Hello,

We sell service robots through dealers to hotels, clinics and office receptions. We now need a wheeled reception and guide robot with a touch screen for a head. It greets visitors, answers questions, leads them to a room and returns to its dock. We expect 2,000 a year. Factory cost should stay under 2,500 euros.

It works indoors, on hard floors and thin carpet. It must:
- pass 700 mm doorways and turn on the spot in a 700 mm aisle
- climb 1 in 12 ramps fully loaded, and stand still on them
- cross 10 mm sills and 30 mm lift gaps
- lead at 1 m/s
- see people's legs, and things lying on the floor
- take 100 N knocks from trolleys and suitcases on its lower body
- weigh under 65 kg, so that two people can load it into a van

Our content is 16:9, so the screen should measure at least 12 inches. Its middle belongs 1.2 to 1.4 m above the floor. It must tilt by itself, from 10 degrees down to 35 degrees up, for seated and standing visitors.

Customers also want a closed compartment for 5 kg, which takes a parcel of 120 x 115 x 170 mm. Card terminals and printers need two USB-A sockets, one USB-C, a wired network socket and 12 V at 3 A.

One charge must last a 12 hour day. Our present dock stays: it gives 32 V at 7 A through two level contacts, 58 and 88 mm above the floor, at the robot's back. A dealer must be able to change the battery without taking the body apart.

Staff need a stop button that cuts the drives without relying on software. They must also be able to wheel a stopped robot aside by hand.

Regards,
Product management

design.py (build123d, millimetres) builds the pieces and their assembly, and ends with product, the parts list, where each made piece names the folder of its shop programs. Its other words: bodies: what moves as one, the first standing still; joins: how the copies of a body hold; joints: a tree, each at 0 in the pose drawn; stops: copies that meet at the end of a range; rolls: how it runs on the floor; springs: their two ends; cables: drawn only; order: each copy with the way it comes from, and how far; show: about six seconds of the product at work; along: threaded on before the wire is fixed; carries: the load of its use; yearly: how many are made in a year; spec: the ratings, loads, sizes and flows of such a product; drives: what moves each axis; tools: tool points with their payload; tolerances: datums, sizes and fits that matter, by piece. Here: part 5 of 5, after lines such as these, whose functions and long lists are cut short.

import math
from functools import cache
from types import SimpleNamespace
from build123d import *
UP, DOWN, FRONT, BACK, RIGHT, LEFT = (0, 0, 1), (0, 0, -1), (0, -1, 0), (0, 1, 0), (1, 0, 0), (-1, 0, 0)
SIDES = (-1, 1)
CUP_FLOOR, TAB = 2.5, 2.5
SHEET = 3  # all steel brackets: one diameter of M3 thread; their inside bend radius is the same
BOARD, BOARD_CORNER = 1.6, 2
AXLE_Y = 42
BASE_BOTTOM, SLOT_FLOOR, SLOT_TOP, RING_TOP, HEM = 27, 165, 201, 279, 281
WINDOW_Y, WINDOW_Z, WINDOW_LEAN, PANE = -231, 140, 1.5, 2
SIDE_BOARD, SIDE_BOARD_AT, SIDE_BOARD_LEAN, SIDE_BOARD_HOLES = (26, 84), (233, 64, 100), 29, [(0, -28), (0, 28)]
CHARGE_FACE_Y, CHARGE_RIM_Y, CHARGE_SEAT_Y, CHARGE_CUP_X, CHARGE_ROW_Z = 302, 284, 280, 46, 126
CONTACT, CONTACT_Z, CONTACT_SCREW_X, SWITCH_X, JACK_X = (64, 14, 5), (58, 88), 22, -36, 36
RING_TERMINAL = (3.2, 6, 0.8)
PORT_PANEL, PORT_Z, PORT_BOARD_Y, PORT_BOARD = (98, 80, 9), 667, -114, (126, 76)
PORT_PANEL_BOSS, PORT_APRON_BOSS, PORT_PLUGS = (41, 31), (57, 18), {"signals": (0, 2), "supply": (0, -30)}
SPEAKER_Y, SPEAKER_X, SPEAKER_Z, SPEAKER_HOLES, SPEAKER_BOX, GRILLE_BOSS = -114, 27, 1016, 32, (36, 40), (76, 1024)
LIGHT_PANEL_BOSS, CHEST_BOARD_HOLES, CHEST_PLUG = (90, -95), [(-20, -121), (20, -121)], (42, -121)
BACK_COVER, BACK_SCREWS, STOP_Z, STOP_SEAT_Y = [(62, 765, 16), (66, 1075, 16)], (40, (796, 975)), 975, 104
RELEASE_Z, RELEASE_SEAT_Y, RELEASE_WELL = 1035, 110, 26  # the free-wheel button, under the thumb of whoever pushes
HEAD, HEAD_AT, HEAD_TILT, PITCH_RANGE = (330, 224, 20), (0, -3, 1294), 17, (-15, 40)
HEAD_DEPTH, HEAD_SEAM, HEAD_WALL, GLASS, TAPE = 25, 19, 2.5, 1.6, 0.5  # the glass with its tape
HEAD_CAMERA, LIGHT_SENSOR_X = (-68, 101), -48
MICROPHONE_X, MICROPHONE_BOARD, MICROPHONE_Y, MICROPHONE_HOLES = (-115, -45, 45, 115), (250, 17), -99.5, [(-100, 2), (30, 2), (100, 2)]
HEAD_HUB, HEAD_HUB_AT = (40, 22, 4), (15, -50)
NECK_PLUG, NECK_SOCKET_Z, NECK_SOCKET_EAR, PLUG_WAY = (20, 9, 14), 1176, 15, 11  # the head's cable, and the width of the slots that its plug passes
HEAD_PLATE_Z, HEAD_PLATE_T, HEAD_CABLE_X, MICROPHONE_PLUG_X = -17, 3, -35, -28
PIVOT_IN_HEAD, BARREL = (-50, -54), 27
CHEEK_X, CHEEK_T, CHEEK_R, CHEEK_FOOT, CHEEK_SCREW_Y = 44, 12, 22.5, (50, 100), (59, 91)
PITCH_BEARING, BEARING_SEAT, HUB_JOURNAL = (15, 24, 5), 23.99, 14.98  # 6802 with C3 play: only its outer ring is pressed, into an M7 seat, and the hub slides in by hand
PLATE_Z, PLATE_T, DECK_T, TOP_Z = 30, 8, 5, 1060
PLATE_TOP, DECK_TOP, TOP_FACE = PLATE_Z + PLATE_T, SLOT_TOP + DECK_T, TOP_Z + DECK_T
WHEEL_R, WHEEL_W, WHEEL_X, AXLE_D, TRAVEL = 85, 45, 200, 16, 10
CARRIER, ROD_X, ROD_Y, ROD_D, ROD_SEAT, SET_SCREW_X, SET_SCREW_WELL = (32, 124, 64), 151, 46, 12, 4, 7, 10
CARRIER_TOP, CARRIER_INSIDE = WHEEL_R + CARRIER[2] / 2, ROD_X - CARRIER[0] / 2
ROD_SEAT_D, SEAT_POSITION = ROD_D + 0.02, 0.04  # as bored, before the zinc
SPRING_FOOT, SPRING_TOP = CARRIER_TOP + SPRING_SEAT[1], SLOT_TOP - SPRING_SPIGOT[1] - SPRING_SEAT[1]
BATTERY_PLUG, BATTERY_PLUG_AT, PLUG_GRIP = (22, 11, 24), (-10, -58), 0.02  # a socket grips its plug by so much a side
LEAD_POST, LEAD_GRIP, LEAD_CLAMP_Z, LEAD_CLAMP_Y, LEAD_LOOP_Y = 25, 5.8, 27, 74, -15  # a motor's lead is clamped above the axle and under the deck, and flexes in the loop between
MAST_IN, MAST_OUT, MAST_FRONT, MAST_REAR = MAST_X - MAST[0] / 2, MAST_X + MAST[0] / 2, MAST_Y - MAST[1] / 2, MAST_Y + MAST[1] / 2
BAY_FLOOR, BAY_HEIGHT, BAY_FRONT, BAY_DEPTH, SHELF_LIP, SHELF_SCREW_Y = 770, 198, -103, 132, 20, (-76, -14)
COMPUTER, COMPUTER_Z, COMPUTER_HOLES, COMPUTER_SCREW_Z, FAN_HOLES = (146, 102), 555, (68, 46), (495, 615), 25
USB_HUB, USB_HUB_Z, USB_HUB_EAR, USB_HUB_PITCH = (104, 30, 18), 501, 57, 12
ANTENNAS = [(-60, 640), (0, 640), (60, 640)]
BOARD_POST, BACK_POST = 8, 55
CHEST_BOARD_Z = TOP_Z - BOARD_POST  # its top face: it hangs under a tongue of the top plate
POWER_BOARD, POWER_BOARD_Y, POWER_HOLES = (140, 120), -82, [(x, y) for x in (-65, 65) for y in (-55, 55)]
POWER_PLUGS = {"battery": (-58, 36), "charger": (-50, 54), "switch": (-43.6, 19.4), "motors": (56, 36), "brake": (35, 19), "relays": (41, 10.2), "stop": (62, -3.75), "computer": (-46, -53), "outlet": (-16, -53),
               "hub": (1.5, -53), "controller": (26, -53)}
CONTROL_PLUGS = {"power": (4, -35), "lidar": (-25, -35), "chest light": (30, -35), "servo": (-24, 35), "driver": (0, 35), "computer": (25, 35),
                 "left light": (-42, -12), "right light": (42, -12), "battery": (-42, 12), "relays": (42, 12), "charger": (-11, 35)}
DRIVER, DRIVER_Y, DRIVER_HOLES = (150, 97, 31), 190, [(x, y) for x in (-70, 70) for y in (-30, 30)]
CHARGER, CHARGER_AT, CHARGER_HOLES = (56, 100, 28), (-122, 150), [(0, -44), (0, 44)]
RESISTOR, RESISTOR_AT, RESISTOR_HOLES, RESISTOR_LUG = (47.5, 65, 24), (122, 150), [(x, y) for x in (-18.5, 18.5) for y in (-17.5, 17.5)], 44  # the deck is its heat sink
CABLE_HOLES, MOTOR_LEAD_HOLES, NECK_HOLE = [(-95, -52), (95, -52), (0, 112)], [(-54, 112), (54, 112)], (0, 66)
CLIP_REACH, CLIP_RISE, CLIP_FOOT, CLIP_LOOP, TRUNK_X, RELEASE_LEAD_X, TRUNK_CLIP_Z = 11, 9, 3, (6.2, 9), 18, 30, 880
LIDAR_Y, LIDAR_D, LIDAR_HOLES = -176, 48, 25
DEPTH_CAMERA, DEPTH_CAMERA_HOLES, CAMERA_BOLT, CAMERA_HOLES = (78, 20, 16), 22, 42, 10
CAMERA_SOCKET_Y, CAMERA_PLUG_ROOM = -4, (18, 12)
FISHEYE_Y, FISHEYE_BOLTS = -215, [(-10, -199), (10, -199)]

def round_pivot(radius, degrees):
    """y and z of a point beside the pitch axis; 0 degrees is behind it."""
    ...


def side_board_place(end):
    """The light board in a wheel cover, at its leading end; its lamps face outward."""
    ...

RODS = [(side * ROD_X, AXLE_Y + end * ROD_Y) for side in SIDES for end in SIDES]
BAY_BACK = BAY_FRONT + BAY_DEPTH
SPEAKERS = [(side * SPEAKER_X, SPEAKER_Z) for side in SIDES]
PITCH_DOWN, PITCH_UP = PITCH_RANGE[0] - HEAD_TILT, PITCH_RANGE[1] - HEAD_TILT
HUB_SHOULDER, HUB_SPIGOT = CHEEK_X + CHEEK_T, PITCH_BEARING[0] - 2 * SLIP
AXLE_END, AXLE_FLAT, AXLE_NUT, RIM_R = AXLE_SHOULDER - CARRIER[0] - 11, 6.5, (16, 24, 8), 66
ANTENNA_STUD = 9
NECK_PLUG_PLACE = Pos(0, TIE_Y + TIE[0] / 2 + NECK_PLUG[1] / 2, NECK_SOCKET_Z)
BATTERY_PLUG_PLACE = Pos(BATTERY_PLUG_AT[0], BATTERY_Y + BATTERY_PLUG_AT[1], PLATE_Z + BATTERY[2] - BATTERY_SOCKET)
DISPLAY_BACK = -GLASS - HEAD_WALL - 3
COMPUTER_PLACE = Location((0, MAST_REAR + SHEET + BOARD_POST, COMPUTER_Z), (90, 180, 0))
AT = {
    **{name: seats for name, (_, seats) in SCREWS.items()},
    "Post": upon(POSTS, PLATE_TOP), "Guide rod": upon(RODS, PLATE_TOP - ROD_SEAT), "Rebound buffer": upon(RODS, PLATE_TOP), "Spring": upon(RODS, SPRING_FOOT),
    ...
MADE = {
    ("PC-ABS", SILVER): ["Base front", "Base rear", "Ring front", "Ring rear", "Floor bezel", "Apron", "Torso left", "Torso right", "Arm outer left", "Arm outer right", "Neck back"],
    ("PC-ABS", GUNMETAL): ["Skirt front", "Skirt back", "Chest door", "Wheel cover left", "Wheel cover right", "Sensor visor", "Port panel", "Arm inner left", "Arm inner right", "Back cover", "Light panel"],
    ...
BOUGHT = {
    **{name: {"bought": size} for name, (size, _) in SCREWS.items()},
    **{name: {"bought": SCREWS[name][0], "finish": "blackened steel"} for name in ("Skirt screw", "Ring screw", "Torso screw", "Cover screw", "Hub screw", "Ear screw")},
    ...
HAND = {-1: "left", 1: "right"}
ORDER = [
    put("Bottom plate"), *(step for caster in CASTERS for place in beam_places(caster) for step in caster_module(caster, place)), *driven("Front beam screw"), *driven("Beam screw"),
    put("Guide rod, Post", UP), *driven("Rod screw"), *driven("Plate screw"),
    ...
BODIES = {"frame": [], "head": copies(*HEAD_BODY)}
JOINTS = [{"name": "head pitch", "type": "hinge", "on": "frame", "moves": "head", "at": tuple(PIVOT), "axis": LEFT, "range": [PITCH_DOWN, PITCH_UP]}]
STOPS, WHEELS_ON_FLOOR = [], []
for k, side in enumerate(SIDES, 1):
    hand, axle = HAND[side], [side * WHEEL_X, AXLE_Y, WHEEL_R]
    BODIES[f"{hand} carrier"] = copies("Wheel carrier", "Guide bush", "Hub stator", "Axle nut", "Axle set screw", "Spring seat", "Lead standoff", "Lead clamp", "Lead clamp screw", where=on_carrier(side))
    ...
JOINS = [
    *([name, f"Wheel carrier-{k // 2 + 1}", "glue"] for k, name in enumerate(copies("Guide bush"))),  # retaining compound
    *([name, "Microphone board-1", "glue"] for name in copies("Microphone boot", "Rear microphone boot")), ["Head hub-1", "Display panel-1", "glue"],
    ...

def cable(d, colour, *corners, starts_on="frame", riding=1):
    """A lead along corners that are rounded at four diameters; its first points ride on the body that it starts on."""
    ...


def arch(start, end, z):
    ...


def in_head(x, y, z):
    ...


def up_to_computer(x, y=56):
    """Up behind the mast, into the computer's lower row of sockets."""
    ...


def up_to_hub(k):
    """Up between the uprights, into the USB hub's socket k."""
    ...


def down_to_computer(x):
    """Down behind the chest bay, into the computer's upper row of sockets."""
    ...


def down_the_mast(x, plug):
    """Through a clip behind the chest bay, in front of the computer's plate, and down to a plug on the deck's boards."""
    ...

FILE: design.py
def from_release(end):
    """From one of the release button's terminals to the chest bay's back."""
    x, z = RELEASE_LEAD_X + 1.5 * end, RELEASE_Z + 3 * end
    return [(0, RELEASE_SEAT_Y + CUP_FLOOR - 20, z), (6, 80, z), (x, TRUNK_Y, z)]


def motor_lead(side, x, y):
    """Up through the carrier's clamp, round a level loop, through the deck's clamp and up to the driver."""
    rising, z = side * (CARRIER_INSIDE - LEAD_POST - CLIP_RISE), SLOT_TOP - LEAD_POST - CLIP_RISE
    return cable(6, "black", (side * AXLE_MOUTH, AXLE_Y, WHEEL_R), (rising, AXLE_Y, WHEEL_R), (rising, AXLE_Y, 145), (rising, LEAD_LOOP_Y, 150), (x, LEAD_LOOP_Y, z), (x, LEAD_CLAMP_Y - 7, z), (x, y, z),
                 (x, y, TERMINAL_Z + 7), (x, DRIVER_FACE, TERMINAL_Z + 7), starts_on=f"{HAND[side]} carrier", riding=9)


def pack_lead(d, colour, x, plug, z, *past):
    """From the pack's plug round a level bow, up through the deck, and over to a board at height z; x is its place among the three."""
    start, hole, bow = (PACK_X + x, PACK_Y), (PACK_RISER[0] + x, PACK_RISER[1]), PACK_BOW_Z + x
    return cable(d, colour, (*start, PACK_Z), (*start, bow), (start[0], PACK_BOW_Y - x, bow), (*hole, bow), *((*point, z) for point in (hole, *past, plug[:2])), plug)


def side_light_cable(side):
    x, plug = side * (SIDE_BOARD_AT[0] + 1), CONTROL[f"{HAND[side]} light"]
    start = (side_board_place(-1) * Pos(0, -SIDE_BOARD[1] / 2)).position
    y, over, hole = AXLE_Y - 105, 244, (side * 101, -44)
    return cable(3, "black", (x, AXLE_Y + start.Y, start.Z), (x, AXLE_Y - 92, start.Z - 9), (x, y, start.Z - 9), (side * 186, y, start.Z - 9), (side * 186, y, 150), (side * 120, y - 8, 150),
                 (*hole, 150), (*hole, over), (side * 96, -26, over + 14), (plug[0], -24, over + 14), (*plug[:2], over), plug)


BOARD_TOP = DECK_TOP + BOARD_POST + BOARD
POWER = {name: (x, POWER_BOARD_Y + y, BOARD_TOP) for name, (x, y) in POWER_PLUGS.items()}
CONTROL = {name: (x, AXLE_Y + y, BOARD_TOP) for name, (x, y) in CONTROL_PLUGS.items()}
DRIVER_FACE, CHARGER_FACE, TERMINAL_Z = DRIVER_Y - DRIVER[1] / 2, CHARGER_AT[0] + CHARGER[0] / 2, DECK_TOP + 14
AXLE_MOUTH, PANEL_BACK, TRUNK_Y = WHEEL_X + AXLE_END, CHARGE_FACE_Y - 20, BAY_BACK + SHEET + CLIP_RISE
PACK_X, PACK_Y, PACK_Z = (BATTERY_PLUG_PLACE * Pos(0, 0, BATTERY_PLUG[2])).position
PACK_BOW_Y, PACK_BOW_Z, PACK_RISER, PAST_MAST_FOOT = -71, 162, (-92, -57), (-66, -22)
MAIN_WIRE, MAIN_PITCH = 4.5, 7.2  # 12 AWG silicone, and the poles of an XT60
PLUS, MINUS = ({name: (POWER[name][0], POWER[name][1] + end * MAIN_PITCH / 2, BOARD_TOP) for name in ("battery", "motors")} for end in (1, -1))
BRAKE_PINS = [(POWER["brake"][0] + 3 * end, *POWER["brake"][1:]) for end in SIDES]
RESISTOR_ENDS = [(RESISTOR_AT[0], RESISTOR_AT[1] + end * (RESISTOR_LUG - 2), DECK_TOP + RESISTOR[2] / 2 + 2) for end in SIDES]
NECK_LEAD = NECK_PLUG_PLACE.position
HEAD_SOCKET = (HEAD_CABLE_X, PIVOT_IN_HEAD[0], -GLASS - HEAD_WALL - 5)
CABLES = [
    # The pack's two poles and its gauge's lead bow over it: long enough to unplug it under the hatch, too short to reach a caster or a wheel
    pack_lead(MAIN_WIRE, "red", -1, PLUS["battery"], 276), pack_lead(MAIN_WIRE, "black", 5.5, MINUS["battery"], 268), pack_lead(3, "grey", -7, CONTROL["battery"], 246, PAST_MAST_FOOT),
    cable(5, "red", (SWITCH_X, PANEL_BACK, CHARGE_ROW_Z), (SWITCH_X, 200, CHARGE_ROW_Z), *arch((-2, 103, 150), POWER["switch"], 275)),
    cable(3, "grey", (CHARGER_FACE, 150, TERMINAL_Z), (-84, 150, TERMINAL_Z), *arch((-84, 150, 236), CONTROL["charger"], 270)[1:]),
    cable(3.5, "grey", *arch(POWER["relays"], CONTROL["relays"], 278)),
    cable(4, "red", POWER["hub"], (*POWER["hub"][:2], 300), *up_to_hub(2)),
    cable(4, "black", (-USB_HUB[0] / 2, MAST_REAR - USB_HUB[2] / 2, USB_HUB_Z - 10), (-70, MAST_REAR - USB_HUB[2] / 2, USB_HUB_Z - 10), (-70, 31, 455), (-18, 56, 455), up_to_computer(-18)[1]),
    cable(5, "red", (JACK_X, PANEL_BACK, CHARGE_ROW_Z), (JACK_X, 200, CHARGE_ROW_Z), *arch((-1, 112, 150), (-72, 118, TERMINAL_Z), 262), (CHARGER_FACE, 118, TERMINAL_Z)),
    *(cable(3, colour, (end * RING_TERMINAL[1] / 2, CHARGE_FACE_Y - BOARD_POST - RING_TERMINAL[2], z), (end * 12, 274, z), (end * 12, 255, 140), *arch((4 * k, 123, 150), (-76, 126 + 6 * k, TERMINAL_Z), 252), (CHARGER_FACE, 126 + 6 * k, TERMINAL_Z))
      for k, (colour, end, z) in enumerate(zip(("black", "red"), SIDES, CONTACT_Z))),
    cable(5, "red", (CHARGER_AT[0], CHARGER_AT[1] - CHARGER[1] / 2 + 12, TERMINAL_Z), (CHARGER_AT[0], 78, TERMINAL_Z), (-100, 78, 262), (-48, 70, 262), (*POWER["charger"][:2], 262), POWER["charger"]),
    *(cable(MAIN_WIRE, colour, *arch(pole["motors"], (x, 114, TERMINAL_Z), z), (x, DRIVER_FACE, TERMINAL_Z)) for colour, pole, x, z in (("red", PLUS, 26, 265), ("black", MINUS, 42, 270))),
    *(motor_lead(side, *hole) for side, hole in zip(SIDES, MOTOR_LEAD_HOLES)),
    cable(5, "grey", *arch(POWER["controller"], CONTROL["power"], 262)),
    cable(3, "grey", *arch(CONTROL["driver"], (20, 124, TERMINAL_Z), 248), (20, DRIVER_FACE, TERMINAL_Z)),
    cable(5, "red", POWER["computer"], (*POWER["computer"][:2], 280), *up_to_computer(-46)),
    cable(3.5, "grey", CONTROL["computer"], (*CONTROL["computer"][:2], 300), *up_to_hub(5)),
    cable(3, "black", (0, LIDAR_Y + LIDAR_D / 2, DECK_TOP + 7), (0, -146, DECK_TOP + 7), (-10, -146, 252), (*CONTROL["lidar"][:2], 252), CONTROL["lidar"]),
    *(cable(3.5, "black", *(tuple((place * Pos(0, CAMERA_SOCKET_Y, -DEPTH_CAMERA[2] - reach)).position) for reach in (0, 26)), (x, -150, 290), (x, -100, 315), *up_to_hub(k))
      for place, x, k in zip(AT["Depth camera"], (-42, 30, -30), (0, 6, 1))),
    cable(3, "black", (0, FISHEYE_Y, WINDOW_Z), (0, -160, WINDOW_Z), (90, -56, WINDOW_Z), (90, -56, 300), *up_to_hub(7)),
    cable(3, "black", (0, PANEL_BACK, CHARGE_ROW_Z), (0, 200, CHARGE_ROW_Z), (8, 114, 150), (8, 114, 300), *up_to_hub(4)),
    *(side_light_cable(side) for side in SIDES),
    cable(4, "yellow", (0, STOP_SEAT_Y + CUP_FLOOR - 38, STOP_Z), (0, TRUNK_Y, STOP_Z), *down_the_mast(TRUNK_X, POWER["stop"])),
    cable(3, "red", *from_release(-1), *down_the_mast(RELEASE_LEAD_X - 1.5, BRAKE_PINS[0])),
    cable(3, "red", *from_release(1), *down_the_mast(RELEASE_LEAD_X + 1.5, RESISTOR_ENDS[0])),
    cable(3, "black", *arch(RESISTOR_ENDS[1], BRAKE_PINS[1], 256)[:2], (48, 80, 256), *arch(RESISTOR_ENDS[1], BRAKE_PINS[1], 256)[2:]),
    cable(2, "black", *((x, y, CHEST_BOARD_Z + 2) for x, y in ((CHEST_PLUG[0] + 3, CHEST_PLUG[1]), (55, CHEST_PLUG[1]), (55, -60))), (2 - TRUNK_X, TRUNK_Y, 1030), *down_the_mast(2 - TRUNK_X, CONTROL["chest light"])),
    *(cable(2, "black", (x, SPEAKER_Y + SPEAKER_BOX[1], z), (x * 1.9, 58, z), *down_to_computer(x * 1.9)[1:]) for x, z in SPEAKERS),
    cable(3.5, "grey", (-6, *round_pivot(19, -55)), (-6, *round_pivot(46, -55)), (-6, 58, 1030), *down_the_mast(-1.2 - TRUNK_X, CONTROL["servo"])),
    cable(6, "black", in_head(*HEAD_SOCKET), (HEAD_CABLE_X, *round_pivot(12, -HEAD_TILT)), (HEAD_CABLE_X, 70, 1214), (0, NECK_LEAD.Y, 1210), (0, NECK_LEAD.Y, NECK_LEAD.Z + NECK_PLUG[2]), starts_on="head", riding=1),
    cable(6, "black", *((0, NECK_LEAD.Y, z) for z in (NECK_LEAD.Z - NECK_PLUG[2], 1130)), (-8, 70, 1085), (-8, 70, 1040), *down_to_computer(-30)),
    *(cable(d, "black", *(in_head(*corner) for corner in corners), starts_on="head", riding=2 * len(corners)) for d, corners in (
        (3, [(HEAD_CABLE_X + 15, PIVOT_IN_HEAD[0], DISPLAY_BACK - 1.6), (-14, PIVOT_IN_HEAD[0], DISPLAY_BACK - 2), (HEAD_HUB_AT[0] - HEAD_HUB[0] / 2 + 2, HEAD_HUB_AT[1] + 8, DISPLAY_BACK - 2.6)]),
        (1.5, [(HEAD_CAMERA[0], HEAD_CAMERA[1] - 4.5, -11), (HEAD_CAMERA[0], -10, -11), (HEAD_HUB_AT[0] + 14, -10, -10), (HEAD_HUB_AT[0] + 14, HEAD_HUB_AT[1] + HEAD_HUB[1] / 2, -10)]),
        (2, [(MICROPHONE_PLUG_X - 3, MICROPHONE_Y - 2, -13), (-40, MICROPHONE_Y - 2, -12.8), (-40, -80, -12.8), (HEAD_HUB_AT[0] - 14, -74, -10), (HEAD_HUB_AT[0] - 14, HEAD_HUB_AT[1] - HEAD_HUB[1] / 2, -10)]))),
    cable(5, "grey", (PORT_PLUGS["signals"][0], PORT_BOARD_Y, PORT_Z + PORT_PLUGS["signals"][1]), (4, -30, PORT_Z + PORT_PLUGS["signals"][1]), (8, 10, 700), (8, 58, 700), *down_to_computer(8)[1:]),
    cable(4, "red", *((0, y, PORT_Z + PORT_PLUGS["supply"][1]) for y in (PORT_BOARD_Y, -60)), (0, -60, 340), (*POWER["outlet"][:2], 280), POWER["outlet"]),
    cable(1.5, "black", (30, 72, COMPUTER_Z), (44, 72, COMPUTER_Z), (44, COMPUTER_PLACE.position.Y + BOARD, COMPUTER_Z)),
    *(cable(1.5, "grey", (x, MAST_REAR + SHEET - ANTENNA_STUD, z), (x, 25, z), (0.7 * x, 25, COMPUTER_Z + 20), (0.7 * x, COMPUTER_PLACE.position.Y, COMPUTER_Z + 20)) for x, z in ANTENNAS)]

product = {
    "name": "Wheeled reception and guide robot with a screen head",
    "yearly": 2000,
    "pieces": {**{name: {"folder": name.lower().replace(" ", "_"), "material": material, "finish": finish} for (material, finish), names in MADE.items() for name in names}, **BOUGHT},
    "bodies": BODIES, "joins": JOINS, "joints": JOINTS, "stops": STOPS, "order": ORDER, "cables": CABLES,
    "springs": [{"copy": f"Spring-{k}", "from": [f"{HAND[1 if x > 0 else -1]} carrier", [x, y, SPRING_FOOT]], "to": ["frame", [x, y, SPRING_TOP]]} for k, (x, y) in enumerate(RODS, 1)],
    "rolls": {"along": FRONT, "wheels": WHEELS_ON_FLOOR},
    "drives": [*({"joint": f"{HAND[side]} wheel", "by": [f"Hub stator-{k}", f"Hub rotor-{k}"], "rated": 5, "peak": 13, "speed": 830} for k, side in enumerate(SIDES, 1)),
               {"joint": "head pitch", "by": ["Pitch servo case-1", "Pitch servo output-1"], "rated": 2.5, "peak": 5, "speed": 60}],
    "tools": [{"on": "Bay shelf-1", "at": [0, BAY_FRONT + BAY_DEPTH / 2, BAY_FLOOR], "payload_kg": 5}],
    "carries": [{"on": ["Bay shelf-1"], "newtons": 50}],
    # The rods' seats and the bushings' seats are each bored in one set-up
    "tolerances": {"Bottom plate": {"general": "ISO 2768-mK", "features": [{"at": [x, y, PLATE_T - ROD_SEAT / 2], "size": "H7", "position": SEAT_POSITION} for x, y in RODS]},
                   "Wheel carrier": {"general": "ISO 2768-mK", "features": [{"at": [0, end * ROD_Y, 0], "size": "H7", "position": SEAT_POSITION} for end in SIDES]},
                   **{f"{name} cheek": {"general": "ISO 2768-mK", "features": [{"at": [0, 0, side * (CHEEK_T - PITCH_BEARING[2] / 2)], "size": "JS7"}]} for name, side in zip(("Idle", "Drive"), SIDES)},
                   **{f"{name} hub": {"general": "ISO 2768-mK", "features": [{"at": [-HUB_JOURNAL / 2, 0, HUB_SHOULDER - PITCH_BEARING[2] / 2], "size": "js7"}]} for name in ("Idle", "Drive")}},
    "show": [{"move": {"roll": 600}, "seconds": 1.6}, {"move": {"head pitch": PITCH_UP}, "seconds": 0.8}, {"light": True, "seconds": 0.5}, {"move": {"head pitch": PITCH_DOWN}, "seconds": 1.2},
             {"move": {"head pitch": 0}, "seconds": 0.8}, {"move": {"roll": 1200}, "seconds": 1.6}],
    "spec": {"size": [525, 558, 1350], "grams": 57000, "volts": 25.55, "watts": 48, "run_hours": 12}}
